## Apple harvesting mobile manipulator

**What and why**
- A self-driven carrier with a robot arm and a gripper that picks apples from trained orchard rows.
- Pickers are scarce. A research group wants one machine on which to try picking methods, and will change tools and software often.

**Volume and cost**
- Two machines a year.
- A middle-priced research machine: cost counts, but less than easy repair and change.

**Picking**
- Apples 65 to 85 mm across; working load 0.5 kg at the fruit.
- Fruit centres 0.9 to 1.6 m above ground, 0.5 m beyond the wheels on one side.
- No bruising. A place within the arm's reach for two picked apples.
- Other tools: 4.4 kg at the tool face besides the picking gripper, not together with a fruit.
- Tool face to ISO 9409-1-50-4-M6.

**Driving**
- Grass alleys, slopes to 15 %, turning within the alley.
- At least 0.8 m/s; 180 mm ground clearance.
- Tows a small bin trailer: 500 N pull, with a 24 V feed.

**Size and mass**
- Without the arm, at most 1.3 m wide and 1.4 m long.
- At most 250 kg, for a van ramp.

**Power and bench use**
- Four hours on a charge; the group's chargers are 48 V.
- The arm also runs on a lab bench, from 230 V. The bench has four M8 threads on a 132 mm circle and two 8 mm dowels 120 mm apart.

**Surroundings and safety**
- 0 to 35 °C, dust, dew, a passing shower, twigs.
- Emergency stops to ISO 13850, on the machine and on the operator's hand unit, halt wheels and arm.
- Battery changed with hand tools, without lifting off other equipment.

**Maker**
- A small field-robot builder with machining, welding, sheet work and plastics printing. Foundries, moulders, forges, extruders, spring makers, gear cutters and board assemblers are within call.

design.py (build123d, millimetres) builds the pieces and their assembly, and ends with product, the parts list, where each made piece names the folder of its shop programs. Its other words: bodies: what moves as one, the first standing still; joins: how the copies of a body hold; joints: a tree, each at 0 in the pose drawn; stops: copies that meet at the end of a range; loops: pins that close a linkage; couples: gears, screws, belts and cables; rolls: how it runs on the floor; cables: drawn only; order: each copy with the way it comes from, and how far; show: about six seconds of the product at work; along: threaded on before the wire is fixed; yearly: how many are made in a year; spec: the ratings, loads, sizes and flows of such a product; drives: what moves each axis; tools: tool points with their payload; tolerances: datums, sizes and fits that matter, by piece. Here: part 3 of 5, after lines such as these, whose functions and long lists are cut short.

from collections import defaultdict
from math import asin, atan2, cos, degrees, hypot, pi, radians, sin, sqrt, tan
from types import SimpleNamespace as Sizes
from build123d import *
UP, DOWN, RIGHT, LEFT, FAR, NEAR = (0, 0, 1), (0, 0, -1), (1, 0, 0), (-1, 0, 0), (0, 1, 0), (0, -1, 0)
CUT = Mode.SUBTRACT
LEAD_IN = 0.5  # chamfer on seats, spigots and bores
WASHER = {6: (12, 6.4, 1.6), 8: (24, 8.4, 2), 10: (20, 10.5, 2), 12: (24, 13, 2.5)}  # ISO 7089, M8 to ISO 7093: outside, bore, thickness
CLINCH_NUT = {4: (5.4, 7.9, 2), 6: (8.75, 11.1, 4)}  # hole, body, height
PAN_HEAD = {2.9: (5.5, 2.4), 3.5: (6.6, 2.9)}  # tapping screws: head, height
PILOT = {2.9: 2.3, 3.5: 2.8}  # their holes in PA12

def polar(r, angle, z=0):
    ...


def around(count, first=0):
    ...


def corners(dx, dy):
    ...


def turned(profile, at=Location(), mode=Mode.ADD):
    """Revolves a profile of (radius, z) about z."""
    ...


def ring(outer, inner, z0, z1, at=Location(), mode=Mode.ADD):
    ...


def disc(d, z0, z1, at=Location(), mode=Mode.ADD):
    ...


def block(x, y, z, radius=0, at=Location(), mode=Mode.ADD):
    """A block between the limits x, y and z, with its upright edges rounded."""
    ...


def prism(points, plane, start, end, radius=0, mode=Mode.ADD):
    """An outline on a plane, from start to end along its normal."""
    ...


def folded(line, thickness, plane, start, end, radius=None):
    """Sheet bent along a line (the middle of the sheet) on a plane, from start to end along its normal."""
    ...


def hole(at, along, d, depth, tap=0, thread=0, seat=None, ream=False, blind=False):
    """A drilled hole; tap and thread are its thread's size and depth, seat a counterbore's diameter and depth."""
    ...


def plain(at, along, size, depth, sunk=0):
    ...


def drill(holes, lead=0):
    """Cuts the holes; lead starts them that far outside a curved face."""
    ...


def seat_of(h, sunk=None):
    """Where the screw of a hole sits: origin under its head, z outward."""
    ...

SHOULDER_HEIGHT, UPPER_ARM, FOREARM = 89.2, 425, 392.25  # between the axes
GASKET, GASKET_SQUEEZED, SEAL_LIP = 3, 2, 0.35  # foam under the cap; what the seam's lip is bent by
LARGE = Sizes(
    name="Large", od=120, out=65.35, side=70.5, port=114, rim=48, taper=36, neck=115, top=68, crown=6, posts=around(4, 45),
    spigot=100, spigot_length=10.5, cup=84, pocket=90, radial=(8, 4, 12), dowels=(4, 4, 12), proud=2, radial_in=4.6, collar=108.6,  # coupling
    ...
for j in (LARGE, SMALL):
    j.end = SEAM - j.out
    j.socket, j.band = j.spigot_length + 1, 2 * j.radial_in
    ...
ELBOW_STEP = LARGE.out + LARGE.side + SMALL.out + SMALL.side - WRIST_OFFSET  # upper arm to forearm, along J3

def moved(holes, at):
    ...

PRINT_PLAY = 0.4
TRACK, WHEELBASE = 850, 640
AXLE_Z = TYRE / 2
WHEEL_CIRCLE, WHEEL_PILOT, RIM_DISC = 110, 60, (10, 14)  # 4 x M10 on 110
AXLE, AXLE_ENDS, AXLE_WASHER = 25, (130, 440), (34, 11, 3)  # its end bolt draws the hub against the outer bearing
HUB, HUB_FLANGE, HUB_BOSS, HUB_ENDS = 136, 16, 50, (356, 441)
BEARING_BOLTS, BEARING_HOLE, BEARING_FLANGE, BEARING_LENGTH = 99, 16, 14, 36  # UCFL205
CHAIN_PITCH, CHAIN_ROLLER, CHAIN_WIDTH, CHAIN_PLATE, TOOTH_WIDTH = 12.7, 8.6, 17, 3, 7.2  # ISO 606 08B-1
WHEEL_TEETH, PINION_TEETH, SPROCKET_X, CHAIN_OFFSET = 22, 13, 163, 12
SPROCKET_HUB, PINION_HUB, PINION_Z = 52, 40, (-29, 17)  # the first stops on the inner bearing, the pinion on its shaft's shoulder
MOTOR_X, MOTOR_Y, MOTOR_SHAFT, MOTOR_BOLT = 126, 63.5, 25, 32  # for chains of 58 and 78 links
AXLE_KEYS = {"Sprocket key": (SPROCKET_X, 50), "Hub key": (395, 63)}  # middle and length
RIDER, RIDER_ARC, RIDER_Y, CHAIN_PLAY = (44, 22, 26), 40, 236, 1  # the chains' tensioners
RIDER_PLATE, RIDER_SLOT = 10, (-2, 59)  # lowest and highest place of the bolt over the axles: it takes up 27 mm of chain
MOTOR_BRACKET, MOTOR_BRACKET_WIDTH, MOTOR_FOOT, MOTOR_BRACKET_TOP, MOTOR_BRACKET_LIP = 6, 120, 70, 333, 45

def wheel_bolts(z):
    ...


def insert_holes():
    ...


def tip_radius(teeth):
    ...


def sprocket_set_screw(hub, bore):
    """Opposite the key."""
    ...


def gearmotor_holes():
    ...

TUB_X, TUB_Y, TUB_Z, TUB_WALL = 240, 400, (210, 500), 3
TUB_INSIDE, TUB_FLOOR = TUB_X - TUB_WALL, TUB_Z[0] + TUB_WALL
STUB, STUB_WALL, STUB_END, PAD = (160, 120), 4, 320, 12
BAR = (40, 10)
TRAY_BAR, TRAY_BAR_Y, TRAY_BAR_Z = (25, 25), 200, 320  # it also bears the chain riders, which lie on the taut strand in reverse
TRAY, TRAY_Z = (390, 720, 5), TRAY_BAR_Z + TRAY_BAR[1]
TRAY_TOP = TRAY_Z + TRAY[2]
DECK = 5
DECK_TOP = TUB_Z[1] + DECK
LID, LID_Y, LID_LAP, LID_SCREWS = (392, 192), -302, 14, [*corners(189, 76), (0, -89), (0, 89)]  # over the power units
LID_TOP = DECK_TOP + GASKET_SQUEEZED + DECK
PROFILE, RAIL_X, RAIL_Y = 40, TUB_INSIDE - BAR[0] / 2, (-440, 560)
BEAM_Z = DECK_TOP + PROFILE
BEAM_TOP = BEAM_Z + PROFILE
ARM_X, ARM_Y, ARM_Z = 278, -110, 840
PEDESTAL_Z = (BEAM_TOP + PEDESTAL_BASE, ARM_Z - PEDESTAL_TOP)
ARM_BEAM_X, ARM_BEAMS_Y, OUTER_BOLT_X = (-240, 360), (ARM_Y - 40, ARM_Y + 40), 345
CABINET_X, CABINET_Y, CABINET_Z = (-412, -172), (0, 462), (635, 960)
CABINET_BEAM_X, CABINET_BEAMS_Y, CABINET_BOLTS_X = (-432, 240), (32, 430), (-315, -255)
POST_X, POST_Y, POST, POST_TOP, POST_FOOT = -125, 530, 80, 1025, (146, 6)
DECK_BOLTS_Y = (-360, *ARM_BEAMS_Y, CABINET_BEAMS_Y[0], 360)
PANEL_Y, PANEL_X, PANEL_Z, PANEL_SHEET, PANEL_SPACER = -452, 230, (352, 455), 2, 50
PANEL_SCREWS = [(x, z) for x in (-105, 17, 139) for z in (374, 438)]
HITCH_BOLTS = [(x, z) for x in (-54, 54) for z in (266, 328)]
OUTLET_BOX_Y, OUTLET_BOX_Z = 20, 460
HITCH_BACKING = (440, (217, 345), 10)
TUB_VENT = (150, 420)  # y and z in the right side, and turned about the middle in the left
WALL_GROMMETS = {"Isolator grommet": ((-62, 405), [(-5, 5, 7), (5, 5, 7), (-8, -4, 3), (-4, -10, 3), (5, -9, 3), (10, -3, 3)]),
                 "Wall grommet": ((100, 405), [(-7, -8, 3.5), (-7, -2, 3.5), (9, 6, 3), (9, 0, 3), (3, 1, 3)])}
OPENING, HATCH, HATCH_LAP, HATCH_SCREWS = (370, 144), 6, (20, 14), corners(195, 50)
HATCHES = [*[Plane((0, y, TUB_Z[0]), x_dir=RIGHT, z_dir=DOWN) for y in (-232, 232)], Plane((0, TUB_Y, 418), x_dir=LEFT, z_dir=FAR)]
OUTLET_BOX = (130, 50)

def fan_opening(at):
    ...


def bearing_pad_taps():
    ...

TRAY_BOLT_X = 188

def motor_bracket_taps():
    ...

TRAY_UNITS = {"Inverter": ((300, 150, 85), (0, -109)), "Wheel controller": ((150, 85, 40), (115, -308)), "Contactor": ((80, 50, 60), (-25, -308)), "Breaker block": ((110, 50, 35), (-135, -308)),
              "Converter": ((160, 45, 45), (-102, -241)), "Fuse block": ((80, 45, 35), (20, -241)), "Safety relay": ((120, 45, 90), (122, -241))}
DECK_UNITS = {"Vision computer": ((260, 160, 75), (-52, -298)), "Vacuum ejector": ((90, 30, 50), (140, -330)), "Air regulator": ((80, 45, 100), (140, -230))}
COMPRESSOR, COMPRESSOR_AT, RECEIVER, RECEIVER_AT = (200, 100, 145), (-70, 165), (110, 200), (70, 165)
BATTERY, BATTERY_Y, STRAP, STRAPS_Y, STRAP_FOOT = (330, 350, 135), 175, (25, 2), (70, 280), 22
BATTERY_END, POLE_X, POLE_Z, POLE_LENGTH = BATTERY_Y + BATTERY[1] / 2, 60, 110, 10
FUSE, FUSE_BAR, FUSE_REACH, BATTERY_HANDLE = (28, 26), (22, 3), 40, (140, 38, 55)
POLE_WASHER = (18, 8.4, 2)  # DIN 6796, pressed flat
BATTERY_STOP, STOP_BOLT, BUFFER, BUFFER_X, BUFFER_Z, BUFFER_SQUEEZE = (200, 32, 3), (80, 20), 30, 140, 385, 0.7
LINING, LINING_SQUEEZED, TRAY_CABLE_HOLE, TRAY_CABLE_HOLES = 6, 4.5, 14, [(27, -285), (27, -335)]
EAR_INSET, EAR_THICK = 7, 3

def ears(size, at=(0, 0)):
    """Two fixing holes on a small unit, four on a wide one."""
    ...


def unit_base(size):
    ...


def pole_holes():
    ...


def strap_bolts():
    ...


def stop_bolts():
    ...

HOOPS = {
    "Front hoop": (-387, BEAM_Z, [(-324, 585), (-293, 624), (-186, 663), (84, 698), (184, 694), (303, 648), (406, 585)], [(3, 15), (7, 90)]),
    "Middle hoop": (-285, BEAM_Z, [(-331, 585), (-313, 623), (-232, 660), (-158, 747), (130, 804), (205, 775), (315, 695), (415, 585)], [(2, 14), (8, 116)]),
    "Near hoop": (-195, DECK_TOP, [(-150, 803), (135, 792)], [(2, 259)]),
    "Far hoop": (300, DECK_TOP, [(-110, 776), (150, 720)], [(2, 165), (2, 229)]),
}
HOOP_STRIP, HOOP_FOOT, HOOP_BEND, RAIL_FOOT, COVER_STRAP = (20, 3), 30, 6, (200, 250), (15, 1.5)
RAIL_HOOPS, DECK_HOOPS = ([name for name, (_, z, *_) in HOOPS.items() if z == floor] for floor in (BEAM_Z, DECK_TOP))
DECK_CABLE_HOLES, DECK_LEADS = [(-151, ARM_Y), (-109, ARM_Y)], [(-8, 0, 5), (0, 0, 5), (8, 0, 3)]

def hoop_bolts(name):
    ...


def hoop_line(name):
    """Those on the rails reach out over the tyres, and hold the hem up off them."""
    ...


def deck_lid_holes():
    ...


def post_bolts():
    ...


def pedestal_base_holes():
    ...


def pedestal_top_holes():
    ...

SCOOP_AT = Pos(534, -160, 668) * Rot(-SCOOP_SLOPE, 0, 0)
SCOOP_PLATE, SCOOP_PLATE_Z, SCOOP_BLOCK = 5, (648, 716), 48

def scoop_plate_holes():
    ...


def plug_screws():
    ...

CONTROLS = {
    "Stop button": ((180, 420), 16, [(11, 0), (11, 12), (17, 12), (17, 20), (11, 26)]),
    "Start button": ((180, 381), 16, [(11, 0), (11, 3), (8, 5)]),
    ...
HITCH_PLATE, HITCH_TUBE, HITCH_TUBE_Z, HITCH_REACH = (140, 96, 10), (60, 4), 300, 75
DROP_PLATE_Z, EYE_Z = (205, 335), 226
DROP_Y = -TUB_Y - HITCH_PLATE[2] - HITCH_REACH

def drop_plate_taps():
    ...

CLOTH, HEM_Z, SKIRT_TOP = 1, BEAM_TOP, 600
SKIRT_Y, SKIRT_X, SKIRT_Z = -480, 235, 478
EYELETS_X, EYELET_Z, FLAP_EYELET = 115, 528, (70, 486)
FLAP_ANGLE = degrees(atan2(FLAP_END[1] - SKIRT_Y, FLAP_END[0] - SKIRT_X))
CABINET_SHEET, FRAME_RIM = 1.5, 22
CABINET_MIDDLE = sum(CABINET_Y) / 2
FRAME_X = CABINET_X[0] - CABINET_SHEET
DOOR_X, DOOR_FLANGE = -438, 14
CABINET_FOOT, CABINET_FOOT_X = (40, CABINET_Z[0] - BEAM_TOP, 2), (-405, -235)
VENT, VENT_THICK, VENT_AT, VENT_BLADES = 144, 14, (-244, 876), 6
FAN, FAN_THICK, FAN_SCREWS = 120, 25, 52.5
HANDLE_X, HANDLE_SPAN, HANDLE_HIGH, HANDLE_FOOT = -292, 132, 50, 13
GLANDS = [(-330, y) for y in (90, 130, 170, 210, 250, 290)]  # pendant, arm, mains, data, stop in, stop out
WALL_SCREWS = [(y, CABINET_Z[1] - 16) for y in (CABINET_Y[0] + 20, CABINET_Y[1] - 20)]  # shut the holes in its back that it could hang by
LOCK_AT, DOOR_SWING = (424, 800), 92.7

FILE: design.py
LOCK_TONGUE, LOCK_DEPTH = 28, DOOR_X - CABINET_X[0]
EARTH_AT = {"chassis": (-TUB_INSIDE, -65, 470), "cabinet": (-375, 60, CABINET_Z[0] + CABINET_SHEET), "door": (DOOR_X + CABINET_SHEET, 70, 740)}
KNUCKLE, KNUCKLE_PIN = 14, 4  # concealed hinges
HINGES_Z, SEAL = (CABINET_Z[1] - 7 - KNUCKLE, CABINET_Z[0] + 7 + KNUCKLE), (16, 15)
KNUCKLE_X, KNUCKLE_Y = (FRAME_X + DOOR_X + DOOR_FLANGE) / 2, 5
STAY_AT = {"cabinet": (-375, 300, CABINET_Z[0] + CABINET_SHEET), "door": (DOOR_X + CABINET_SHEET, 260, 700)}  # the door's check wire
BACK_PLATE, BACK_PLATE_Y, BACK_PLATE_Z, BACK_PLATE_RISE = 2.5, (50, 412), (662, 934), 12
BACK_PLATE_X = CABINET_X[1] - CABINET_SHEET - BACK_PLATE_RISE
# Units on the back plate: size with their ears, and place (y, z)
CABINET_UNITS = {"Arm supply": ((195, 110, 50), (306, 872)), "Logic supply": ((130, 80, 38), (127, 708)), "Arm computer": ((140, 160, 40), (132, 845)),
                 "Safety controller": ((195, 80, 45), (306, 765)), "Braking resistor": ((150, 40, 20), (306, 692))}
PENDANT_X, PENDANT_Y, PENDANT_Z, PENDANT_WALL, PENDANT_BACK = (-504, -458), (70, 400), (724, 978), 3, 6
SCREEN, SCREEN_Y, SCREEN_Z = (246, 185), 254, 840
PENDANT_BUTTONS = {"Pendant stop": (98, 858), "Pendant power": (104, 920)}
PENDANT_RECESSES = [(756, 5), (848, 5), (910, 46), (956, 5)]  # in its near side: height over the ground, and width
PENDANT_GLAND = (sum(PENDANT_X) / 2 - 2, 210, PENDANT_Z[0])
HANGER_Y, HANGER_Z, HANGER_END, HANGER, HANGER_PEG = (150, 330), (900, 957), -494, 2, 8
POCKET, PEG_LENGTH = 12, 7


def cabinet_bolts():
    return [(x, y) for x in CABINET_BOLTS_X for y in CABINET_BEAMS_Y]


def handle_bolts():
    return [(HANDLE_X, CABINET_MIDDLE + side * HANDLE_SPAN / 2) for side in (-1, 1)]


def make_cabinet_shell():
    """Floor, back and top."""
    t, (front, back), (floor, top) = CABINET_SHEET, CABINET_X, CABINET_Z
    with BuildPart() as part:
        folded([(front, floor + t / 2), (back - t / 2, floor + t / 2), (back - t / 2, top - t / 2), (front, top - t / 2)], t, Plane.XZ, t - CABINET_Y[1], -CABINET_Y[0] - t)
        drill([*[plain((*at, floor), UP, 8, t) for at in cabinet_bolts()], *[hole((*at, floor), UP, 16.3, t) for at in GLANDS], *[plain((*at, top), DOWN, 6, t) for at in handle_bolts()]])
        drill([hole((back, *at), LEFT, CLINCH_NUT[6][0], t) for at in WALL_SCREWS])
    return part.part


def make_cabinet_end():
    with BuildPart() as part:
        with BuildSketch(Plane.XZ) as plate:
            with Locations((sum(CABINET_X) / 2, sum(CABINET_Z) / 2)):
                Rectangle(CABINET_X[1] - CABINET_X[0], CABINET_Z[1] - CABINET_Z[0])
            fillet(plate.vertices().group_by(Axis.X)[-1], 2 * CABINET_SHEET)
            fan_opening(VENT_AT)
        extrude(amount=-CABINET_SHEET)
    return part.part


def door_outline(inset):
    (y0, y1), (z0, z1) = CABINET_Y, CABINET_Z
    return [(y0 + inset, z0 + inset), (y1 - inset, z0 + inset), (y1 - inset, z1 - inset), (y0 + inset, z1 - inset)]


def make_door_frame():
    with BuildPart() as part:
        prism(door_outline(0), Plane.YZ, FRAME_X, CABINET_X[0], 1)
        prism(door_outline(FRAME_RIM), Plane.YZ, FRAME_X, CABINET_X[0], 6, CUT)
    return part.part


def make_door_seal():
    """The door's rim sinks into it by three tenths of its height."""
    with BuildPart() as part:
        prism(door_outline(0), Plane.YZ, FRAME_X - SEAL[1], FRAME_X, 1)
        prism(door_outline(SEAL[0]), Plane.YZ, DOOR_X, FRAME_X, 5, CUT)
        for z in HINGES_Z:
            block((DOOR_X, FRAME_X), (CABINET_Y[0], 2 * KNUCKLE_Y), (z - KNUCKLE - 0.5, z + KNUCKLE + 0.5), mode=CUT)
    return part.part


def make_door():
    t, (y0, y1), (z0, z1), rim = CABINET_SHEET, CABINET_Y, CABINET_Z, DOOR_X + DOOR_FLANGE
    face = DOOR_X + t / 2
    with BuildPart() as part:
        folded([(rim, y0 + t / 2), (face, y0 + t / 2), (face, y1 - t / 2), (rim, y1 - t / 2)], t, Plane.XY, z0 + 2 * t, z1 - 2 * t)
        folded([(rim, z0 + t / 2), (face, z0 + t / 2), (face, z1 - t / 2), (rim, z1 - t / 2)], t, Plane.XZ, 2 * t - y1, -y0 - 2 * t)
        drill([hole((DOOR_X, *LOCK_AT), RIGHT, 16.3, t)])
    return part.part


def make_lock_case():
    """A quarter-turn lock; z = 0 on the door. The recess in its head ends the spindle's turn."""
    with BuildPart() as part:
        turned([(0, -18), (8, -18), (8, 0), (14, 0), (14, 3), (10, 6), (0, 6)])
        disc(8.1, -18, 6, mode=CUT)
        block((-9, 1.5), (-9, 1.5), (0.5, 3), mode=CUT)
    return part.part


def make_lock_spindle():
    """Drawn shut; the tongue sits on its square."""
    with BuildPart() as part:
        disc(8, LOCK_DEPTH, 5.5)
        block((-8.5, 0), (-1.5, 1.5), (0.55, 2.95))
        block((-2.8, 2.8), (-2.8, 2.8), (LOCK_DEPTH - 2.9, LOCK_DEPTH))
        block((-3, 3), (-0.8, 0.8), (3.5, 5.5), mode=CUT)
        disc(4, LOCK_DEPTH - 3, LOCK_DEPTH + 7, mode=CUT)
    return part.part


def make_lock_tongue():
    """Lies behind the door's frame; its ramps draw the door onto the seal."""
    back, tip = LOCK_DEPTH - 3, LOCK_DEPTH - 2.4
    with BuildPart() as part:
        prism([(-11, back), (11, back), (11, tip), (4, LOCK_DEPTH), (-4, LOCK_DEPTH), (-11, tip)], Plane.YZ, -LOCK_TONGUE, 8)
        block((-2.85, 2.85), (-2.85, 2.85), (LOCK_DEPTH - 3, LOCK_DEPTH), mode=CUT)
    return part.part


def make_hinge_knuckle(bore):
    reach = FRAME_X - KNUCKLE_X
    with BuildPart() as part:
        disc(9, 0, KNUCKLE)
        block((0, reach), (-KNUCKLE_Y, 4.5), (0, KNUCKLE))
        disc(bore, 0, KNUCKLE, mode=CUT)
    return part.part


def cabinet_foot_holes():
    return [plain((x, 0, CABINET_FOOT[1]), DOWN, 8, CABINET_FOOT[1]) for x in CABINET_BOLTS_X]


def make_cabinet_foot():
    wide, high, wall = CABINET_FOOT
    with BuildPart() as part:
        for inset, mode in ((0, Mode.ADD), (wall, CUT)):
            prism([(inset - wide / 2, inset), (wide / 2 - inset, inset), (wide / 2 - inset, high - inset), (inset - wide / 2, high - inset)], Plane.YZ, *CABINET_FOOT_X, 2 * wall - inset, mode)
        drill(cabinet_foot_holes())
    return part.part


def on_back_plate(at):
    return Plane((BACK_PLATE_X, *at), x_dir=NEAR, z_dir=LEFT).location


def back_plate_holes():
    return [h for size, at in CABINET_UNITS.values() for h in moved([hole((*ear, 0), DOWN, CLINCH_NUT[4][0], BACK_PLATE) for ear in ears(size)], on_back_plate(at))]


def make_back_plate():
    t, (y0, y1) = BACK_PLATE, BACK_PLATE_Y
    face, wall = BACK_PLATE_X + t / 2, CABINET_X[1] - CABINET_SHEET
    with BuildPart() as part:
        folded([(wall, y0), (face, y0), (face, y1), (wall, y1)], t, Plane.XY, *BACK_PLATE_Z, 1.5)
        drill(back_plate_holes())
    return part.part


def make_vent_cover():
    """A swirl of blades over the filter mat; z = 0 on the cabinet."""
    with BuildPart() as part:
        block((-VENT / 2, VENT / 2), (-VENT / 2, VENT / 2), (0, VENT_THICK), 12)
        fillet(part.edges().group_by(Axis.Z)[-1], 4)
        disc(FAN - 4, 0, VENT_THICK - 4, mode=CUT)
        with BuildSketch(Plane.XY.offset(VENT_THICK)) as opening:
            with BuildLine():
                Line(polar(16, 0), polar(16, 42))
                ThreePointArc(polar(16, 42), polar(38, 78), polar(55, 108))
                RadiusArc(polar(55, 108), polar(55, 56), 55)
                ThreePointArc(polar(55, 56), polar(38, 28), polar(16, 0))
            make_face()
        for a in around(VENT_BLADES):
            extrude(Rot(0, 0, a) * opening.sketch, 5, dir=DOWN, mode=CUT)
        drill([hole((*at, 0), UP, PILOT[3.5], VENT_THICK - 1.5) for at in corners(FAN_SCREWS, FAN_SCREWS)])
    return part.part


def make_filter_mat():
    with BuildPart() as part:
        disc(FAN - 4, 0, VENT_THICK - 4)
    return part.part


def make_fan():
    with BuildPart() as part:
        block((-FAN / 2, FAN / 2), (-FAN / 2, FAN / 2), (0, FAN_THICK), 6)
        ring(FAN - 5, 44, 0, FAN_THICK, mode=CUT)
        for a in around(7):
            block((20, FAN / 2 - 2), (-0.8, 0.8), (-12, 12), at=Pos(0, 0, FAN_THICK / 2) * Rot(0, 0, a) * Rot(45, 0, 0))
        drill([hole((*at, 0), UP, 4.3, FAN_THICK) for at in corners(FAN_SCREWS, FAN_SCREWS)])
    return part.part


def make_handle():
    half = HANDLE_SPAN / 2
    with BuildPart() as part:
        prism([(-half - 14, 0), (14 - half, 0), (20 - half, HANDLE_HIGH - 14), (half - 20, HANDLE_HIGH - 14), (half - 14, 0), (half + 14, 0), (half + 12, 22), (half - 14, HANDLE_HIGH), (14 - half, HANDLE_HIGH), (-half - 12, 22)], Plane.YZ, -14, 14, 3)
        drill([plain((0, y, HANDLE_HIGH), DOWN, 6, HANDLE_HIGH, sunk=HANDLE_HIGH - HANDLE_FOOT) for y in (-half, half)])
    return part.part


def hanger_pegs():
    return [(HANGER_END + 14, y, HANGER_Z[1]) for y in (HANGER_Y[0] + 20, HANGER_Y[1] - 20)]


def make_hanger():
    wall, shelf = DOOR_X - HANGER / 2, HANGER_Z[1] - HANGER / 2
    with BuildPart() as part:
        folded([(wall, HANGER_Z[0]), (wall, shelf), (HANGER_END, shelf)], HANGER, Plane.XZ, -HANGER_Y[1], -HANGER_Y[0])
        drill([hole(at, DOWN, HANGER_PEG + 0.6, HANGER) for at in hanger_pegs()])
    return part.part


def pendant_outline(inset=0):
    """Its near side swells round the stop button."""
    (y0, y1), (z0, z1) = PENDANT_Y, PENDANT_Z
    return [(y0 + 22 + inset, z0 + inset), (y1 - inset, z0 + inset), (y1 - inset, z1 - inset), (y0 + 10 + inset, z1 - inset), (y0 + inset, PENDANT_BUTTONS["Pendant stop"][1])]

def pendant_screws():
    return [(y, z) for y in (PENDANT_Y[0] + 36, PENDANT_Y[1] - 12) for z in (PENDANT_Z[0] + 12, PENDANT_Z[1] - 12)]


def make_pendant_case():
    (front, back), wall = PENDANT_X, PENDANT_WALL
    back -= PENDANT_BACK
    with BuildPart() as part:
        prism(pendant_outline(), Plane.YZ, front, back, 18)
        fillet(part.edges().group_by(Axis.X)[0], 6)
        for y in range(PENDANT_Y[0] + 50, PENDANT_Y[1] - 20, 60):  # bumper ribs
            for z in PENDANT_Z:
                block((front + 5, back - 3), (y - 3, y + 3), (z - 2.5, z + 2.5), 2)
        for z in (770, 820, 890, 940):
            block((front + 5, back - 3), (PENDANT_Y[1] - 2.5, PENDANT_Y[1] + 2.5), (z - 3, z + 3), 2)
        with BuildSketch(Plane.YZ.offset(back)) as recesses:
            for z, high in PENDANT_RECESSES:
                with Locations((PENDANT_Y[0] + 10, z)):
                    Rectangle(30, high)
            Polygon(*pendant_outline(2), align=None, mode=CUT)
        extrude(recesses.sketch, 16, dir=LEFT, mode=CUT)
        prism(pendant_outline(wall + 1), Plane.YZ, front + wall + 1, back, 14, CUT)
        block((front, front + wall + 1), (SCREEN_Y - SCREEN[0] / 2, SCREEN_Y + SCREEN[0] / 2), (SCREEN_Z - SCREEN[1] / 2, SCREEN_Z + SCREEN[1] / 2), mode=CUT)
        for at in pendant_screws():
            disc(10, front + 2, back, at=Pos(0, *at) * Rot(0, 90, 0))
        drill([*[hole((back, *at), LEFT, PILOT[3.5], 13) for at in pendant_screws()], *[hole((front, *at), RIGHT, 16.4, wall + 1) for at in PENDANT_BUTTONS.values()],
               hole(PENDANT_GLAND, UP, 16.4, wall + 1)])
    return part.part


def make_pendant_back():
    """The hanger reaches into its pocket, where two pegs drop into it; its bumpers lean on the door."""
    back, roof, wall, (y0, y1) = PENDANT_X[1], HANGER_Z[1], PENDANT_WALL, HANGER_Y
    with BuildPart() as part:
        prism(pendant_outline(), Plane.YZ, back - PENDANT_BACK, back, 18)
        chamfer(part.edges().group_by(Axis.X)[-1], 2)
        prism(pendant_outline(24), Plane.YZ, back - PENDANT_BACK, back - PENDANT_WALL, 8, CUT)
        block((HANGER_END - 1 - wall, back), (y0 - 1 - wall, y1 + 1 + wall), (roof - POCKET - wall, roof + wall))
        block((HANGER_END - 1, back), (y0 - 1, y1 + 1), (roof - POCKET, roof), mode=CUT)
        for at in hanger_pegs():
            turned([(0, -PEG_LENGTH), (HANGER_PEG / 2, -PEG_LENGTH, 1), (HANGER_PEG / 2, 0), (0, 0)], Pos(at))
        for y in HANGER_Y:
            disc(14, back, DOOR_X, at=Pos(0, y, PENDANT_Z[0] + 40) * Rot(0, 90, 0))
        drill([hole((back, *at), LEFT, 3.9, PENDANT_BACK) for at in pendant_screws()])
    return part.part


def make_touch_screen():
    with BuildPart() as part:
        block((-SCREEN[0] / 2 - 6, SCREEN[0] / 2 + 6), (-SCREEN[1] / 2 - 6, SCREEN[1] / 2 + 6), (-10, 0), 2)
        block((-80, 80), (-50, 50), (-20, -10), 2)
    return part.part


SCREEN_TAPE = 0.8


def make_screen_tape():
    with BuildPart() as part:
        block((-SCREEN[0] / 2 - 6, SCREEN[0] / 2 + 6), (-SCREEN[1] / 2 - 6, SCREEN[1] / 2 + 6), (-SCREEN_TAPE, 0), 2)
        block((-SCREEN[0] / 2, SCREEN[0] / 2), (-SCREEN[1] / 2, SCREEN[1] / 2), (-SCREEN_TAPE, 0), mode=CUT)
    return part.part


def make_pendant_button(d, high):
    with BuildPart() as part:
        turned([(0, -26), (7, -26), (7, -14), (8, -14), (8, 0), (11, 0), (11, high / 3), (d / 2, high / 3), (d / 2, high, high / 4), (0, high)])
    return part.part


def make_outlet_box():
    """z = 0 on the chassis."""
    with BuildPart() as part:
        unit_base(OUTLET_BOX)
        block((-50, 50), (-35, 58), (0, 105), 6)
        disc(32, 0, 8, mode=CUT)  # its knock-out, round the gland's nut
    return part.part


# ---------------------------------------------------------------- sensor post: origin under the post's middle

POST_WALL = 3
HEAD_X, HEAD_Y, HEAD_Z = (-62, 35), (42, 106), (1005, 1046)
LIDAR_HIGH, CAMERA = 76, (26, 124, 29)
HEAD_MIDDLE = (sum(HEAD_X) / 2, sum(HEAD_Y) / 2)
LIDAR_TOP = HEAD_Z[1] + LIDAR_HIGH
CAMERA_PLUG, CAMERA_PLUG_Y = 14, HEAD_MIDDLE[1] + 25  # the hole that lets a USB-C plug through the bracket


def post_screws():
    return [hole((side * POST / 2, 0, POST_TOP - 14), (-side, 0, 0), 4, POST_WALL) for side in (-1, 1)]


def make_post():
    half = POST / 2
    with BuildPart() as part:
        block((-half, half), (-half, half), (BEAM_TOP + POST_FOOT[1], POST_TOP), 2 * POST_WALL)
        block((POST_WALL - half, half - POST_WALL), (POST_WALL - half, half - POST_WALL), (BEAM_TOP, POST_TOP), POST_WALL, mode=CUT)
        drill(post_screws())
    return part.part


def make_post_foot():
    length, t = POST_FOOT
    with BuildPart() as part:
        block((-length / 2, length / 2), (-POST / 2 - 8, POST / 2 + 8), (BEAM_TOP, BEAM_TOP + t), 8)
        drill([*[plain((x - POST_X, 0, BEAM_TOP), UP, 8, t) for x in post_bolts()], hole((0, 28, BEAM_TOP), UP, 8, t)])  # with a drain
    return part.part


def lidar_screws():
    return [(HEAD_MIDDLE[0] + x, HEAD_MIDDLE[1] + 8) for x in (-30, 30)]


def make_head_bracket():
    half, plug = POST / 2, POST / 2 - POST_WALL - PRINT_PLAY / 2
    with BuildPart() as part:
        block((-half, half), (-half, HEAD_Y[0] + 6), (POST_TOP, POST_TOP + 5), 5)
        block((-plug, plug), (-plug, plug), (POST_TOP - 26, POST_TOP), POST_WALL + 1)
        block((12 - plug, plug - 12), (4 - plug, plug - 4), (POST_TOP - 26, POST_TOP), 4, mode=CUT)
        block(HEAD_X, HEAD_Y, HEAD_Z, 5)
        block((HEAD_X[0] + 4, HEAD_X[1] - 4), (HEAD_Y[0] + 8, HEAD_Y[1] - 4), (HEAD_Z[0], HEAD_Z[1] - 6), 3, mode=CUT)
        drill([*[hole(h.at, h.along, PILOT[3.5], 16) for h in post_screws()], *[plain((*at, HEAD_Z[1]), DOWN, 4, 6) for at in lidar_screws()]])
    return part.part


def lidar_holes():
    return [*[hole((*at, HEAD_Z[1]), UP, 4, 8, 4, 8) for at in lidar_screws()], *[hole((HEAD_MIDDLE[0] - 28, HEAD_MIDDLE[1] + y, LIDAR_TOP), DOWN, 4, 8, 4, 8) for y in (-20, 20)]]


def make_lidar():
    with BuildPart() as part:
        block(HEAD_X, HEAD_Y, (HEAD_Z[1], LIDAR_TOP), 6)
        chamfer(part.edges().group_by(Axis.Z)[-1], 4)
        disc(52, HEAD_X[1], HEAD_X[1] + 4, at=Pos(0, HEAD_MIDDLE[1], HEAD_Z[1] + LIDAR_HIGH / 2) * Rot(0, 90, 0))
        drill(lidar_holes())
    return part.part


def camera_holes():
    return [hole((HEAD_MIDDLE[0] - 4, HEAD_MIDDLE[1] + y, LIDAR_TOP + 20), RIGHT, 4, 8, 4, 8) for y in (-47.5, 47.5)]


def make_camera_bracket():
    x, y = HEAD_MIDDLE
    with BuildPart() as part:
        block((x - 38, x + 26), (y - 28, y + 28), (LIDAR_TOP, LIDAR_TOP + 4), 4)
        block((x - 8, x - 4), (y - 55, y + 55), (LIDAR_TOP + 2, LIDAR_TOP + 30))
        prism([(x - 36, LIDAR_TOP + 4), (x - 8, LIDAR_TOP + 4), (x - 8, LIDAR_TOP + 28)], Plane.XZ, -y - 10, 10 - y)
        drill([*[plain(h.at, UP, 4, 4) for h in lidar_holes()[2:]], *[plain(h.at, LEFT, 4, 4) for h in camera_holes()], hole((x - 4, CAMERA_PLUG_Y, LIDAR_TOP + 20), LEFT, CAMERA_PLUG, 4)])
    return part.part


def make_camera():
    """A colour and depth camera that looks at the trees."""
    (deep, long, high), (x, y) = CAMERA, HEAD_MIDDLE
    with BuildPart() as part:
        with BuildSketch(Plane.YZ.offset(x - 4)):
            with Locations((y, LIDAR_TOP + 20)):
                SlotOverall(long, high)
        extrude(amount=deep)
        fillet(part.edges().group_by(Axis.X)[-1], 3)
        drill([*camera_holes(), *[hole((x - 4 + deep, y + dy, LIDAR_TOP + 20), LEFT, 11, 1) for dy in (-47.5, -12, 14, 47.5)]])
    return part.part


# ---------------------------------------------------------------- where each copy stands, what it moves with, and when it goes in

PLACES, BODIES, PIECES = defaultdict(list), defaultdict(list, frame=[]), {}
ORDER, JOINS, JOINTS, COUPLES, DRIVES, LOOPS, STOPS, REAMED = [], [], [], [], [], [], [], []
HERE, FLIP = Location(), Rot(180, 0, 0)
STANDARDS = {"Cap screw": "ISO4762", "Button screw": "ISO7380", "Hex bolt": "ISO4017"}


def point(at, x=0, y=0, z=0):
    return [round(v, 3) for v in (at * Pos(x, y, z)).position]


def heading(at, way=UP):
    return [round(v, 5) + 0 for v in (at * Pos(way)).position - at.position]


def place(piece, at, body="frame"):
    PLACES[piece].append(at)
    BODIES[body].append(name := f"{piece}-{len(PLACES[piece])}")
    return name


def put(steps, piece, at=HERE, body="frame", way=UP, travel=40, join=None, then=(), **how):
    """Adds a copy that comes from way (in its own frame); join is (kind, copies), then the rest of its way out."""
    name = place(piece, at, body)
    step = {"put": [name], **(how or ({"path": [list(Vector(heading(at, way)) * travel), *then]} if then else {"from": heading(at, way), "travel": travel}))}
    if steps and not join and all(steps[-1].get(k) == v for k, v in step.items() if k != "put") and steps[-1]["put"][0].startswith(piece + "-"):
        steps[-1]["put"].append(name)
    else:
        steps.append(step)
    JOINS.extend([name, other, join[0]] for other in (join[1:] if join else ()))
    return name


def put_unit(steps, parts, way, travel=40):
    """Adds the parts (piece, place, body) of one bought unit in one step."""
    names = [place(*part) for part in parts]
    steps.append({"put": names, "from": way, "travel": travel})
    return names


def put_group(steps, name, own_steps, way, travel, then=()):
    ORDER.append({"group": name, "steps": own_steps})
    steps.append({"put": ["@" + name], **({"path": [list(Vector(way) * travel), *then]} if then else {"from": list(way), "travel": travel})})


def screws(steps, d, length, seats, body="frame", kind="Cap screw", then=()):
    tapping = d in PAN_HEAD
    piece = f"Tapping screw {d}x{length}" if tapping else f"{kind} M{d}x{length:g}, thread lock"
    PIECES[piece] = {"bought": f"TAPPING {d}x{length}" if tapping else f"{STANDARDS[kind]} M{d}x{length:g}", "finish": "zinc steel"}
    return [put(steps, piece, seat, body, travel=length + 1, then=then) for seat in seats]


def nuts(steps, d, seats, travel=20, body="frame", then=()):
    PIECES[f"Lock nut M{d}"] = {"bought": f"ISO10511 M{d}", "finish": "zinc steel"}
    return [put(steps, f"Lock nut M{d}", seat, body, travel=travel, then=then) for seat in seats]


def washers(steps, d, seats, travel=20, body="frame", then=()):
    """Returns the seats on top of them."""
    for seat in seats:
        put(steps, f"Washer M{d}", seat, body, travel=travel, then=then)
    return [seat * Pos(0, 0, WASHER[d][2]) for seat in seats]


def profile_nuts(seats, travel=20):
    """On large washers that bridge the profile's slot."""
    nuts(ORDER, 8, washers(ORDER, 8, [seat * FLIP for seat in seats], travel), travel - WASHER[8][2])


def dowel(steps, d, length, at, body="frame", *pressed_in):
    PIECES[f"Dowel {d}x{length}"] = {"bought": f"ISO2338 {d}x{length}"}
    return put(steps, f"Dowel {d}x{length}", at, body, travel=length + 1, join=("press", *pressed_in))


def grooved_pin(steps, d, length, at, body, *pressed_in):
    """For a pin that nothing else keeps from walking out."""
    PIECES[f"Grooved pin {d}x{length}"] = {"bought": f"grooved pin {d} x {length}", "finish": "steel", "material": "steel"}
    return put(steps, f"Grooved pin {d}x{length}", at, body, travel=length + 1, join=("press", *pressed_in))


def seats(holes, at=HERE, sunk=None):
    return [at * seat_of(h, sunk) for h in holes]


def facing(at, way, x_dir=None):
    return Plane(origin=at, x_dir=x_dir, z_dir=way).location


def hinge(name, on, moves, at, axis=UP, **more):
    JOINTS.append({"name": name, "type": "hinge", "on": on, "moves": moves, "at": point(at), "axis": heading(at, axis), **more})


def copies(piece, shape):
    return [at * shape for at in PLACES[piece]]


def rider_plate_place(side, plane):
    return side * facing((SPROCKET_X + plane * CHAIN_OFFSET + (RIDER[2] + RIDER_PLATE) / 2, plane * TRAY_BAR_Y, AXLE_Z), (plane, 0, 0), (0, plane, 0))


def lay_chassis():
    steps, sides, lift = [], (HERE, Rot(0, 0, 180)), [0, 0, 300]
    tub = put(steps, "Tub")
    for hatch in HATCHES:
        for at in HATCH_SCREWS:
            put(steps, "Clinch nut M6", hatch.location * Pos(*at, -TUB_WALL) * FLIP, travel=10, join=("press", tub), then=[lift])
    put(steps, "Hitch backing", travel=300, join=("weld", tub))
    plates = [put(steps, piece, side, way=RIGHT, join=("weld", tub)) for piece, side in zip(("Side plate", "Outlet side plate"), sides)]
    put(steps, "Earth stud", facing(EARTH_AT["chassis"], RIGHT), travel=10, join=("weld", plates[1]), then=[[0, 0, 60]])
    for side, plate in zip(sides, plates):
        for y in (WHEELBASE / 2, -WHEELBASE / 2):
            axle = side * Pos(0, y, AXLE_Z) * Rot(0, 90, 0)
            put(steps, "Bearing pad", axle * Pos(0, 0, TUB_INSIDE - PAD) * FLIP, travel=4, join=("weld", plate), then=[lift])
            stub = put(steps, "Axle stub", axle, join=("weld", plate))
            put(steps, "Bearing pad", axle * Pos(0, 0, STUB_END), join=("weld", stub))
    bars = {way: put(steps, "Tray bar", Pos(0, way * TRAY_BAR_Y, TRAY_BAR_Z), travel=170, join=("weld", *plates)) for way in (-1, 1)}
    for side, turned_by in zip(sides, (1, -1)):
        for plane in (1, -1):
            put(steps, "Rider plate", rider_plate_place(side, plane), way=RIGHT, travel=TRAY_BAR[0] + 5, join=("weld", bars[plane * turned_by]), then=[lift])
    for x, plate in zip((RAIL_X, -RAIL_X), plates):
        put(steps, "Top bar", Pos(x, 0, TUB_Z[1] - BAR[1]), join=("weld", plate, tub))
    ORDER.extend(steps)
    motors = [(name, side, *lay_motor(f"{name} drive", side)) for name, side in zip(("right", "left"), sides)]
    return [lay_chains(*motor) for motor in motors]


def set_screw(steps, h, at, body):
    """Its tip bears on the shaft that its hole ends at."""
    put(steps, "Set screw M6x6", at * seat_of(h, h.depth - LEAD_IN - 6 + 0.01), body, travel=h.depth + 1)


def lay_wheel(body, axle, plane):
    """Bearings, half axle, keyed sprocket and hub, and wheel; plane says on which side of its middle the sprocket's teeth lie."""
    pads, (inner, outer) = [], (axle * Pos(0, 0, z) for z, _ in AXLE_KEYS.values())
    for pad, lift in ((axle * Pos(0, 0, TUB_INSIDE - PAD) * FLIP, [heading(axle, (0, 0, -20)), [0, 0, 260]]), (axle * Pos(0, 0, STUB_END), ())):
        pads.append(pad)
        put_unit(ORDER, [("Flange bearing housing", pad, "frame"), ("Flange bearing insert", pad, body)], heading(pad))
        screws(ORDER, 12, 30, washers(ORDER, 12, seats(bearing_pad_taps(), pad, -BEARING_FLANGE), then=lift), kind="Hex bolt", then=lift)
    put(ORDER, "Half axle", axle, body, travel=220)
    for pad in pads:
        for h in insert_holes():
            set_screw(ORDER, h, pad, body)
    put(ORDER, "Sprocket key", inner, body, RIGHT, 10, then=[heading(axle, (0, 0, -80)), [0, 0, 260]])
    sprocket_at = inner * (HERE if plane > 0 else FLIP)
    sprocket = put(ORDER, "Wheel sprocket", sprocket_at, body, (0, 0, -plane), 65)
    set_screw(ORDER, sprocket_set_screw(HUB_BOSS, AXLE), sprocket_at, body)
    wheel = axle * Pos(0, 0, TRACK / 2)
    put(ORDER, "Hub key", outer, body, RIGHT, 10)
    put(ORDER, "Wheel hub", wheel, body, travel=90)
    put(ORDER, "Axle washer", axle * Pos(0, 0, HUB_ENDS[1]), body)
    screws(ORDER, 10, 20, [axle * Pos(0, 0, HUB_ENDS[1] + AXLE_WASHER[2])], body, "Hex bolt")
    steps = []
    rim = put(steps, "Rim", wheel, body)
    tyre = put(steps, "Tyre", wheel, body, join=("press", rim), in_place="opened")  # its air seats the beads
    put_group(ORDER, body, steps, heading(wheel), 120)
    screws(ORDER, 10, 20, [wheel * Pos(at) for at in wheel_bolts(RIM_DISC[1])], body, "Hex bolt")
    JOINTS.append({"name": body, "type": "hinge", "on": "frame", "moves": body, "at": point(wheel), "axis": list(LEFT)})
    return sprocket, tyre


def lay_motor(drive, side):
    steps, motor = [], side * Pos(MOTOR_X, MOTOR_Y, AXLE_Z) * Rot(0, 90, 0)
    pinion_at = motor * Pos(0, 0, SPROCKET_X - MOTOR_X)
    put(steps, "Motor bracket", side)
    case, shaft = put_unit(steps, [("Gearmotor case", motor, "frame"), ("Gearmotor shaft", motor, drive)], heading(motor, DOWN), 60)
    screws(steps, 6, 16, seats(gearmotor_holes(), motor, -MOTOR_BRACKET), kind="Button screw")
    put(steps, "Motor key", pinion_at * Pos(0, 0, sum(PINION_Z) / 2), drive, RIGHT, 10)
    pinion = put(steps, "Motor sprocket", pinion_at, drive, travel=PINION_Z[1] - PINION_Z[0] + 0.5, then=[[0, 100, 0]])
    set_screw(steps, sprocket_set_screw(PINION_HUB, MOTOR_SHAFT), pinion_at, drive)
    put_group(ORDER, drive, steps, heading(side, LEFT), BAR[0] + 5, [[0, 0, 300]])
    screws(ORDER, 6, 10, seats(motor_bracket_taps(), side, -TUB_WALL), kind="Button screw")
    JOINTS.append({"name": drive, "type": "hinge", "on": "frame", "moves": drive, "at": point(motor), "axis": list(LEFT)})
    DRIVES.append({"joint": drive, "by": [case, shaft], "rated": 105, "peak": 150, "speed": 360, "brake": True})
    return drive, pinion, pinion_at


def lay_rider(side, plane):
    """Drawn as it is set on a new chain, which must keep a little play; it is pushed down its slot as the chain wears."""
    lean = (tip_radius(WHEEL_TEETH) - tip_radius(PINION_TEETH)) / (WHEELBASE / 2 - plane * MOTOR_Y)
    high = (tip_radius(PINION_TEETH) + CHAIN_PLATE + CHAIN_PLAY + RIDER[1] / 2 + lean * (RIDER_Y - plane * MOTOR_Y)) / sqrt(1 - lean**2)
    bolt = rider_plate_place(side, plane) * Pos(RIDER_Y - TRAY_BAR_Y, high) * Rot(0, 0, degrees(asin(lean)) - 90) * (HERE if plane > 0 else FLIP)
    out = [heading(side, (0, 20 * plane, 0)), [0, 0, 220]]
    back = [[0, 0, 50], heading(side, (-60, 0, 0)), [0, 0, 170]]
    put(ORDER, "Chain rider", bolt * Pos(0, 0, -(RIDER_PLATE + RIDER[2]) / 2), way=DOWN, travel=RIDER[2], then=out)
    screws(ORDER, 10, 55, [bolt * Pos(0, 0, -RIDER_PLATE / 2 - RIDER[2]) * FLIP], kind="Hex bolt", then=out)
    nuts(ORDER, 10, washers(ORDER, 10, [bolt * Pos(0, 0, RIDER_PLATE / 2)], 20, then=back), 18, then=back)


def lay_chains(name, side, drive, pinion, pinion_at):
    wheels = []
    for plane, chain, turn in ((1, "Short chain", 0), (-1, "Long chain", 180)):
        axle = side * Pos(0, plane * WHEELBASE / 2, AXLE_Z) * Rot(0, 90, 0)
        body = f"{name} {'far' if axle.position.Y > 0 else 'near'} wheel"
        sprocket, tyre = lay_wheel(body, axle, plane)
        belt = put(ORDER, chain, pinion_at * Pos(0, 0, plane * CHAIN_OFFSET) * Rot(0, 0, turn), in_place="opened")
        lay_rider(side, plane)
        COUPLES.append({"follows": body, "drive": drive, "between": [sprocket, pinion], "belt": belt})
        wheels.append([body, tyre])
    return wheels


def fix_unit(steps, piece, size, at, length=8, travel=100):
    put(steps, piece, at, travel=travel)
    screws(steps, 4, length, [at * Pos(*ear, EAR_THICK) for ear in ears(size)])


def panel_nut(steps, at, thickness, size=16, travel=28, then=(), body="frame"):
    put(steps, f"Panel nut M{size}", at * Pos(0, 0, -thickness) * FLIP, body, travel=travel, then=then)


def grommets(piece, wall, places):
    for at in places:
        put(ORDER, piece, at, travel=12, join=("snap", wall))


def fix_fan(steps, piece, vent, wall, then, screws_then=()):
    """The fan inside a wall, its filter and cover outside; then is the fan's way out, screws_then that of its screws."""
    inside = vent * Pos(0, 0, -wall) * FLIP
    put(steps, "Filter mat", vent)
    put(steps, "Vent cover", vent)
    put(steps, piece, inside, travel=2, then=then)
    screws(steps, 3.5, 38, [inside * Pos(*at, FAN_THICK) for at in corners(FAN_SCREWS, FAN_SCREWS)], then=screws_then)


def lay_near_end():
    for name, ((x, z), _) in WALL_GROMMETS.items():
        grommets(name, "Tub-1", [facing((x, -TUB_Y, z), NEAR, RIGHT)])
    steps = []
    plate = put(steps, "Hitch plate")
    tube = put(steps, "Hitch tube", facing((0, -TUB_Y - HITCH_PLATE[2], HITCH_TUBE_Z), NEAR, RIGHT), join=("weld", plate))
    put(steps, "Drop plate", way=NEAR, join=("weld", tube))
    put(steps, "Towing eye", facing((0, DROP_Y - HITCH_PLATE[2], EYE_Z), NEAR, RIGHT))
    nuts(steps, 16, [facing((0, DROP_Y, EYE_Z), FAR, RIGHT)], 26)
    upper, lower = drop_plate_taps()
    put(steps, "Lead socket", facing((upper.at + lower.at) / 2, LEFT, UP))
    screws(steps, 4, 10, seats(drop_plate_taps(), sunk=-4))
    put_group(ORDER, "hitch", steps, NEAR, 40)
    screws(ORDER, 10, 40, [facing((x, -TUB_Y - HITCH_PLATE[2], z), NEAR, RIGHT) for x, z in HITCH_BOLTS], kind="Hex bolt")
    nuts(ORDER, 10, [facing((x, TUB_WALL + HITCH_BACKING[2] - TUB_Y, z), FAR, RIGHT) for x, z in HITCH_BOLTS])
    for x, z in PANEL_SCREWS:
        put(ORDER, "Panel spacer", facing((x, -TUB_Y, z), NEAR, RIGHT), travel=12)
    nuts(ORDER, 4, [facing((x, TUB_WALL - TUB_Y, z), FAR, RIGHT) for x, z in PANEL_SCREWS])
    steps = []
    put(steps, "Switch panel")
    for name, ((x, z), thread, _) in CONTROLS.items():
        put(steps, name, at := facing((x, PANEL_Y, z), NEAR, RIGHT))
        panel_nut(steps, at, PANEL_SHEET, thread)
    put_group(ORDER, "switch panel", steps, NEAR, 60)
    screws(ORDER, 4, 8, [facing((x, PANEL_Y, z), NEAR, RIGHT) for x, z in PANEL_SCREWS], kind="Button screw")


def lay_power():
    put(ORDER, "Tray", Pos(0, 0, TRAY_Z), travel=160)
    screws(ORDER, 6, 14, [Pos(*at, TRAY_TOP) for at in corners(TRAY_BOLT_X, TRAY_BAR_Y)])
    for side in (1, -1):  # the right fan blows in past the battery, the left one out past the inverter
        fix_fan(ORDER, "Chassis fan", facing((side * TUB_X, side * TUB_VENT[0], TUB_VENT[1]), (side, 0, 0), FAR), TUB_WALL, [[-side * 50, 0, 0], [0, 0, 160]], [[-side * 20, 0, 0], [0, 0, 180]])
    gland = facing((-TUB_INSIDE, OUTLET_BOX_Y, OUTLET_BOX_Z), RIGHT, FAR)
    put(ORDER, "Cable gland", gland, travel=50, then=[[0, 0, 60]])
    panel_nut(ORDER, gland, TUB_WALL)
    grommets("Tray grommet", "Tray-1", [Pos(*at, TRAY_TOP) for at in TRAY_CABLE_HOLES])
    put(ORDER, "Battery stop", Pos(0, BATTERY_END - BATTERY[1], TRAY_TOP), travel=160)
    screws(ORDER, 4, 8, [Pos(*at, TRAY_TOP + BATTERY_STOP[2]) for at in stop_bolts()])
    for y in STRAPS_Y:
        steps, at = [], Pos(0, y, TRAY_TOP) * Rot(0, 0, 90)
        strap = put(steps, "Battery strap", at)
        put(steps, "Strap lining", at, way=DOWN, travel=160, join=("glue", strap))
        put_group(ORDER, strap.lower(), steps, UP, 160)
    screws(ORDER, 4, 8, [Pos(x, y, TRAY_TOP + STRAP[1]) for x in strap_bolts() for y in STRAPS_Y], kind="Button screw")
    for name, (size, at) in TRAY_UNITS.items():
        fix_unit(ORDER, name, size, Pos(*at, TRAY_TOP), travel=160)
    box = facing((-TUB_X, OUTLET_BOX_Y, OUTLET_BOX_Z), LEFT, NEAR)
    fix_unit(ORDER, "Outlet box", OUTLET_BOX, box, 12)
    nuts(ORDER, 4, [box * Pos(*ear, -TUB_WALL) * FLIP for ear in ears(OUTLET_BOX)], BAR[0] + 2, then=[[0, 0, 60]])


def stick_gasket(steps, gasket, cover, at, size, places):
    """Sticks a gasket and its stop rings under a cover."""
    put(steps, gasket, at, way=DOWN, join=("glue", cover))
    for place in places:
        put(steps, f"Stop ring M{size}", at * Pos(*place, -GASKET_SQUEEZED), way=DOWN, join=("glue", cover))


def lay_battery():
    """It slides in last, through the far wall; the buffers of its hatch hold it against its stop."""
    at = Pos(0, BATTERY_Y, TRAY_TOP)
    put(ORDER, "Battery", at, way=FAR, travel=TUB_Y + 20)
    plus, minus = (facing(seat.position, FAR, LEFT) for seat in seats(pole_holes(), at))
    put(ORDER, "Main fuse", plus, travel=60)
    for seat, length in ((plus * Pos(0, 0, FUSE_BAR[1]), 16), (minus, 12)):  # dry, so that they conduct
        put(ORDER, "Pole washer", seat, travel=60)
        bolt = put(ORDER, f"Cap screw M8x{length}", seat * Pos(0, 0, POLE_WASHER[2]), travel=60)
        put(ORDER, "Pole cap", seat, travel=60, join=("press", bolt))
    for name, wall in zip(("near hatch", "far hatch", "battery hatch"), HATCHES):
        steps, at = [], wall.location * Pos(0, 0, GASKET_SQUEEZED)
        hatch = put(steps, "Hatch", at)
        stick_gasket(steps, "Hatch gasket", hatch, at, 6, HATCH_SCREWS)
        for x in (-BUFFER_X, BUFFER_X) * (name == "battery hatch"):
            put(steps, "Battery buffer", facing((x, TUB_Y + GASKET_SQUEEZED, BUFFER_Z), NEAR), join=("glue", hatch))
        put_group(ORDER, name, steps, heading(at), 60)
        screws(ORDER, 6, 16, [at * Pos(*screw, HATCH) for screw in HATCH_SCREWS], kind="Button screw")


def lay_deck():
    deck = put(ORDER, "Deck", Pos(0, 0, TUB_Z[1]))
    grommets("Deck grommet", deck, [Pos(*at, DECK_TOP) for at in DECK_CABLE_HOLES])
    grommets("Blind grommet", deck, [Pos(*at, DECK_TOP) for at in ears(*TRAY_UNITS["Inverter"])])
    fix_unit(ORDER, "Compressor", COMPRESSOR, Pos(*COMPRESSOR_AT, DECK_TOP) * Rot(0, 0, 90))
    fix_unit(ORDER, "Air receiver", (RECEIVER[1] + 20, 50), Pos(*RECEIVER_AT, DECK_TOP) * Rot(0, 0, 90))
    for name in DECK_HOOPS:
        put(ORDER, name, travel=170)
        screws(ORDER, 4, 8, [Pos(*at, DECK_TOP + HOOP_STRIP[1]) for at in hoop_bolts(name)])
    rails = (-RAIL_X, RAIL_X)
    for x in rails:
        put(ORDER, "Rail", Pos(x, 0, DECK_TOP) * Rot(0, 0, 90))
    for x, y in [at for name in RAIL_HOOPS[::-1] for at in hoop_bolts(name)]:
        put(ORDER, "Slot nut", facing((x, y, BEAM_Z - 3), FAR, RIGHT), way=DOWN, travel=y - RAIL_Y[0] + 15)
    screws(ORDER, 8, 55, washers(ORDER, 8, [Pos(x, y, BEAM_Z) for x in rails for y in (DECK_BOLTS_Y[0], DECK_BOLTS_Y[-1])]))
    for piece, places in (("Arm beam", ARM_BEAMS_Y), ("Cabinet beam", CABINET_BEAMS_Y[:1]), ("Far cabinet beam", CABINET_BEAMS_Y[1:]), ("Post beam", [POST_Y])):
        for y in places:
            put(ORDER, piece, Pos(0, y, BEAM_Z), travel=300)
    over = [*[(-RAIL_X, y) for y in ARM_BEAMS_Y], *[(x, CABINET_BEAMS_Y[0]) for x in rails]]
    beyond = [(x, y) for x in rails for y in (CABINET_BEAMS_Y[1], POST_Y)]
    screws(ORDER, 8, 100, washers(ORDER, 8, [Pos(*at, BEAM_TOP) for at in over + beyond]))
    profile_nuts([Pos(*at, DECK_TOP) for at in beyond])
    steps, lid = [], Pos(0, 0, LID_TOP - DECK)
    stick_gasket(steps, "Lid gasket", put(steps, "Deck lid", lid), lid * Pos(0, LID_Y), 4, LID_SCREWS)
    for name, (size, at) in DECK_UNITS.items():
        fix_unit(steps, name, size, Pos(*at, LID_TOP))
    put_group(ORDER, "deck lid", steps, UP, 320)
    screws(ORDER, 4, 12, seats(deck_lid_holes()[: len(LID_SCREWS)], lid))
    for name in RAIL_HOOPS:
        put(ORDER, name, travel=300)
        screws(ORDER, 6, 14, [Pos(*at, BEAM_Z + HOOP_STRIP[1]) for at in hoop_bolts(name)], then=[[0, -25, 0], [0, 0, 60], [0, -220, 0]])


def lay_pedestal():
    steps, base, top = [], Pos(ARM_X, ARM_Y, BEAM_TOP), Pos(ARM_X, ARM_Y, ARM_Z)
    put(steps, "Pedestal base", base)
    put(steps, "Pedestal", Pos(ARM_X, ARM_Y, PEDESTAL_Z[0]))
    screws(steps, 8, 30, seats(pedestal_base_holes()[:4], base))
    put_group(ORDER, "pedestal", steps, UP, 60)
    screws(ORDER, 8, 120, [Pos(RAIL_X, y, PEDESTAL_Z[0]) for y in ARM_BEAMS_Y])
    screws(ORDER, 8, 75, [Pos(OUTER_BOLT_X, y, PEDESTAL_Z[0]) for y in ARM_BEAMS_Y])
    profile_nuts([Pos(OUTER_BOLT_X, y, BEAM_Z) for y in ARM_BEAMS_Y], 16)
    for h in scoop_plate_holes()[:2]:
        put(ORDER, "Slot nut", Pos(h.at + Vector(0, SCOOP_PLATE + 3, 0)), travel=140)
    put(ORDER, "Scoop plate", way=NEAR)
    screws(ORDER, 6, 16, seats(scoop_plate_holes()[:2]))
    scoop = put(ORDER, "Scoop", way=RIGHT)
    put(ORDER, "Scoop pad", SCOOP_AT, travel=90, join=("glue", scoop))
    screws(ORDER, 3.5, 19, seats(scoop_plate_holes()[2:]))
    put(ORDER, "Arm plug", way=NEAR)
    screws(ORDER, 2.9, 13, seats(plug_screws()))
    plate = put(ORDER, "Pedestal top", top)
    screws(ORDER, 8, 30, seats(pedestal_top_holes()[:4], top))
    for h in pedestal_top_holes()[-2:]:
        dowel(ORDER, 8, 16, top * Pos(h.at + h.along * h.depth), "frame", plate)


def lay_sensor_post():
    steps, at = [], Pos(POST_X, POST_Y)
    foot = put(steps, "Post foot", at)
    put(steps, "Post", at, join=("weld", foot))
    put_group(ORDER, "sensor post", steps, UP, 60)
    screws(ORDER, 8, 60, [Pos(x, POST_Y, BEAM_TOP + POST_FOOT[1]) for x in post_bolts()])
    profile_nuts([Pos(x, POST_Y, BEAM_Z) for x in post_bolts()])
    put(ORDER, "Head bracket", at)
    screws(ORDER, 3.5, 13, seats(post_screws(), at))
    put(ORDER, "Lidar", at)
    screws(ORDER, 4, 12, seats(lidar_holes()[:2], at, -6))
    put(ORDER, "Camera bracket", at)
    screws(ORDER, 4, 10, seats(lidar_holes()[2:], at, -4))
    put(ORDER, "Camera", at, way=RIGHT)
    screws(ORDER, 4, 10, seats(camera_holes(), at, -4))


def lay_pendant():
    steps, front = [], PENDANT_X[0]
    case = put(steps, "Pendant case", body="door")
    window = facing((front + PENDANT_WALL + 1, SCREEN_Y, SCREEN_Z), LEFT, NEAR)
    tape = put(steps, "Screen tape", window, "door", DOWN, join=("glue", case))
    put(steps, "Touch screen", window * Pos(0, 0, -SCREEN_TAPE), "door", DOWN, join=("glue", tape))
    fittings = [(name, facing((front, *at), LEFT, NEAR)) for name, at in PENDANT_BUTTONS.items()] + [("Cable gland", facing(PENDANT_GLAND, DOWN, RIGHT))]
    for name, at in fittings:
        put(steps, name, at, "door", travel=30)
        panel_nut(steps, at, PENDANT_WALL + 1, travel=8 if name == "Cable gland" else 28, body="door")
    put(steps, "Pendant back", HERE, "door", RIGHT)
    screws(steps, 3.5, 16, [facing((PENDANT_X[1], *at), RIGHT) for at in pendant_screws()], "door")
    put_group(ORDER, "pendant", steps, UP, PEG_LENGTH + 1, [[-60, 0, 0]])
    JOINS.append(["Pendant back-1", "Hanger-1", "rests"])

def lay_door(frame, seal, knuckles):
    """Its two knuckles embrace those of the frame; a quarter turn of the lock frees it."""
    steps, lock, axis = [], facing((DOOR_X, *LOCK_AT), LEFT, NEAR), Pos(KNUCKLE_X, KNUCKLE_Y)
    door = put(steps, "Door", body="door")
    put(steps, "Hanger", HERE, "door", LEFT, join=("weld", door))
    for stud, at in (("Earth stud", EARTH_AT), ("Stay stud", STAY_AT)):
        put(steps, stud, facing(at["door"], RIGHT), "door", join=("weld", door))
    for z in (HINGES_Z[0] + KNUCKLE, HINGES_Z[1]):
        put(steps, "Door knuckle", axis * Pos(0, 0, z) * Rot(0, 180, 0), "door", LEFT, join=("weld", door))
    case, spindle = put_unit(steps, [("Lock case", lock, "door"), ("Lock spindle", lock, "door lock")], heading(lock))
    panel_nut(steps, lock, CABINET_SHEET, travel=35, body="door")
    tongue = put(steps, "Lock tongue", lock, "door lock", DOWN)
    screws(steps, 4, 8, [lock * Pos(0, 0, LOCK_DEPTH - 3) * FLIP], "door lock", "Button screw")
    put_group(ORDER, "door", steps, NEAR, 14, [[-60, 0, 0]])
    grooved_pin(ORDER, KNUCKLE_PIN, 2 * KNUCKLE, axis * Pos(0, 0, HINGES_Z[0] - KNUCKLE), "frame", knuckles[0])
    grooved_pin(ORDER, KNUCKLE_PIN, 2 * KNUCKLE, axis * Pos(0, 0, HINGES_Z[1] + KNUCKLE) * FLIP, "frame", knuckles[1])
    hinge("door", "frame", "door", axis * Pos(0, 0, LOCK_AT[1]), range=[0, DOOR_SWING], after={"door lock": 90}, holds_by=[tongue, frame])
    hinge("door lock", "door", "door lock", lock, range=[0, 90], holds_by=[case, spindle])
    # The check wire comes taut at a right angle, just before the door's rim meets the knuckle
    STOPS.extend([{"joint": "door", "at": 0, "between": [door, seal]}, {"joint": "door", "at": DOOR_SWING, "between": [door, knuckles[0]]}])
    STOPS.extend({"joint": "door lock", "at": end, "between": [spindle, case]} for end in (0, 90))


def lay_cabinet():
    steps, plate_steps, (floor, top), t = [], [], CABINET_Z, CABINET_SHEET
    shell, out_of_door = put(steps, "Cabinet shell"), [[-220, 0, 0]]
    for stud, at in (("Earth stud", EARTH_AT), ("Stay stud", STAY_AT)):
        put(steps, stud, Pos(at["cabinet"]), travel=20, join=("weld", shell), then=out_of_door)
    for at in WALL_SCREWS:
        seat = facing((CABINET_X[1], *at), RIGHT, FAR)
        put(steps, "Clinch nut M6", seat * Pos(0, 0, -t) * FLIP, travel=260, join=("press", shell))
        screws(steps, 6, 10, washers(steps, 6, [seat]))
    plate = put(plate_steps, "Back plate")
    for seat in seats(back_plate_holes(), sunk=BACK_PLATE):
        put(plate_steps, "Clinch nut M4", seat * FLIP, travel=20, join=("press", plate))
    put_group(steps, "back plate", plate_steps, LEFT, 250)
    JOINS.append([plate, shell, "weld"])
    ends = [put(steps, "Cabinet end", Pos(0, y), way=way, join=("weld", shell)) for y, way in ((CABINET_Y[0], NEAR), (CABINET_Y[1] - t, FAR))]
    frame = put(steps, "Door frame", way=LEFT, join=("weld", shell, *ends))
    knuckles = [put(steps, "Frame knuckle", Pos(KNUCKLE_X, KNUCKLE_Y, z), way=LEFT, join=("weld", frame)) for z in (HINGES_Z[0] - KNUCKLE, HINGES_Z[1])]
    for y, way in zip(CABINET_Y, (NEAR, FAR)):  # the near fan blows in, the far one out
        fix_fan(steps, "Fan", facing((VENT_AT[0], y, VENT_AT[1]), way, RIGHT), t, [[-50, 0, 0], list(Vector(way) * -60), *out_of_door])
    put(steps, "Handle", Pos(HANDLE_X, CABINET_MIDDLE, top))
    screws(steps, 6, 25, [Pos(*at, top + HANDLE_FOOT) for at in handle_bolts()], then=[[0, 0, 20]])
    nuts(steps, 6, [Pos(*at, top - t) * FLIP for at in handle_bolts()], 40, then=out_of_door)
    for at in GLANDS:
        put(steps, "Cable gland", Pos(*at, floor) * FLIP, travel=30)
        panel_nut(steps, Pos(*at, floor) * FLIP, t, travel=40, then=out_of_door)
    for name, (size, at) in CABINET_UNITS.items():
        fix_unit(steps, name, size, on_back_plate(at), travel=240)
    seal = put(steps, "Door seal", way=LEFT, join=("glue", frame))
    for y in CABINET_BEAMS_Y:
        put(ORDER, "Cabinet foot", Pos(0, y, BEAM_TOP))
        for x in CABINET_BOLTS_X[::-1]:
            put(ORDER, "Foot sleeve", Pos(x, y, BEAM_TOP + CABINET_FOOT[2]), way=LEFT, travel=x - CABINET_FOOT_X[0] + 20)
    put_group(ORDER, "cabinet", steps, LEFT, 300)
    for x, y in cabinet_bolts():
        past_frame = [[0, (CABINET_MIDDLE - y) / 20, FRAME_RIM + 5], *out_of_door]
        screws(ORDER, 8, 110, washers(ORDER, 8, [Pos(x, y, floor + t)], then=past_frame), then=past_frame)
    profile_nuts([Pos(*at, BEAM_Z) for at in cabinet_bolts()], 17)
    lay_door(frame, seal, knuckles)
    lay_pendant()


def lay_cover():
    steps = []
    cover = put(steps, "Cover")
    skirt = put(steps, "Skirt", way=DOWN, join=("sew", cover))
    eyelets = [(skirt, facing((x, SKIRT_Y - CLOTH, EYELET_Z), NEAR, RIGHT)) for x in (-EYELETS_X, EYELETS_X)]
    for side in (-1, 1):
        at = Pos(side * SKIRT_X, SKIRT_Y - CLOTH / 2) * Rot(0, 0, 90 - side * (90 - FLAP_ANGLE))
        flap = put(steps, "Flap", at, way=DOWN, join=("sew", skirt))
        eyelets.append((flap, at * facing((FLAP_EYELET[0], -side * CLOTH / 2, FLAP_EYELET[1]), (0, -side, 0), RIGHT)))
    for cloth, at in eyelets:
        eyelet = put(steps, "Eyelet", at, travel=10)
        put(steps, "Eyelet washer", at * Pos(0, 0, -CLOTH) * FLIP, travel=10, join=("crimp", eyelet))
    put_group(ORDER, "cover", steps, UP, 420)
    for name, (y, _, _, straps) in HOOPS.items():
        for leg, along in straps:
            start, end = (Vector(x, y, z) for x, z in hoop_line(name)[leg : leg + 2])
            strap = put(ORDER, "Cover strap", facing(start + (end - start).normalized() * along, end - start, FAR), join=("tie", f"{name}-1"), in_place="tied")
            JOINS.append([strap, cover, "sew"])


POSE = (95, 192, -60, -52, -70, -80)
FOOT_AT = Pos(ARM_X, ARM_Y, ARM_Z)
OUTPUTS = [FOOT_AT * Pos(0, 0, SHOULDER_HEIGHT)]
HOUSINGS = [OUTPUTS[0] * Rot(0, 0, POSE[0])]
OUTPUTS.append(HOUSINGS[0] * LARGE.port_face * Pos(0, 0, LARGE.out))
HOUSINGS.append(OUTPUTS[1] * Rot(0, 0, POSE[1]))
HOUSINGS.append(HOUSINGS[1] * Pos(UPPER_ARM, 0, 0) * Rot(0, 0, 180))
OUTPUTS.append(HOUSINGS[2] * Rot(0, 0, POSE[2]))
ELBOW_AT = OUTPUTS[2] * Pos(0, 0, -ELBOW_STEP)
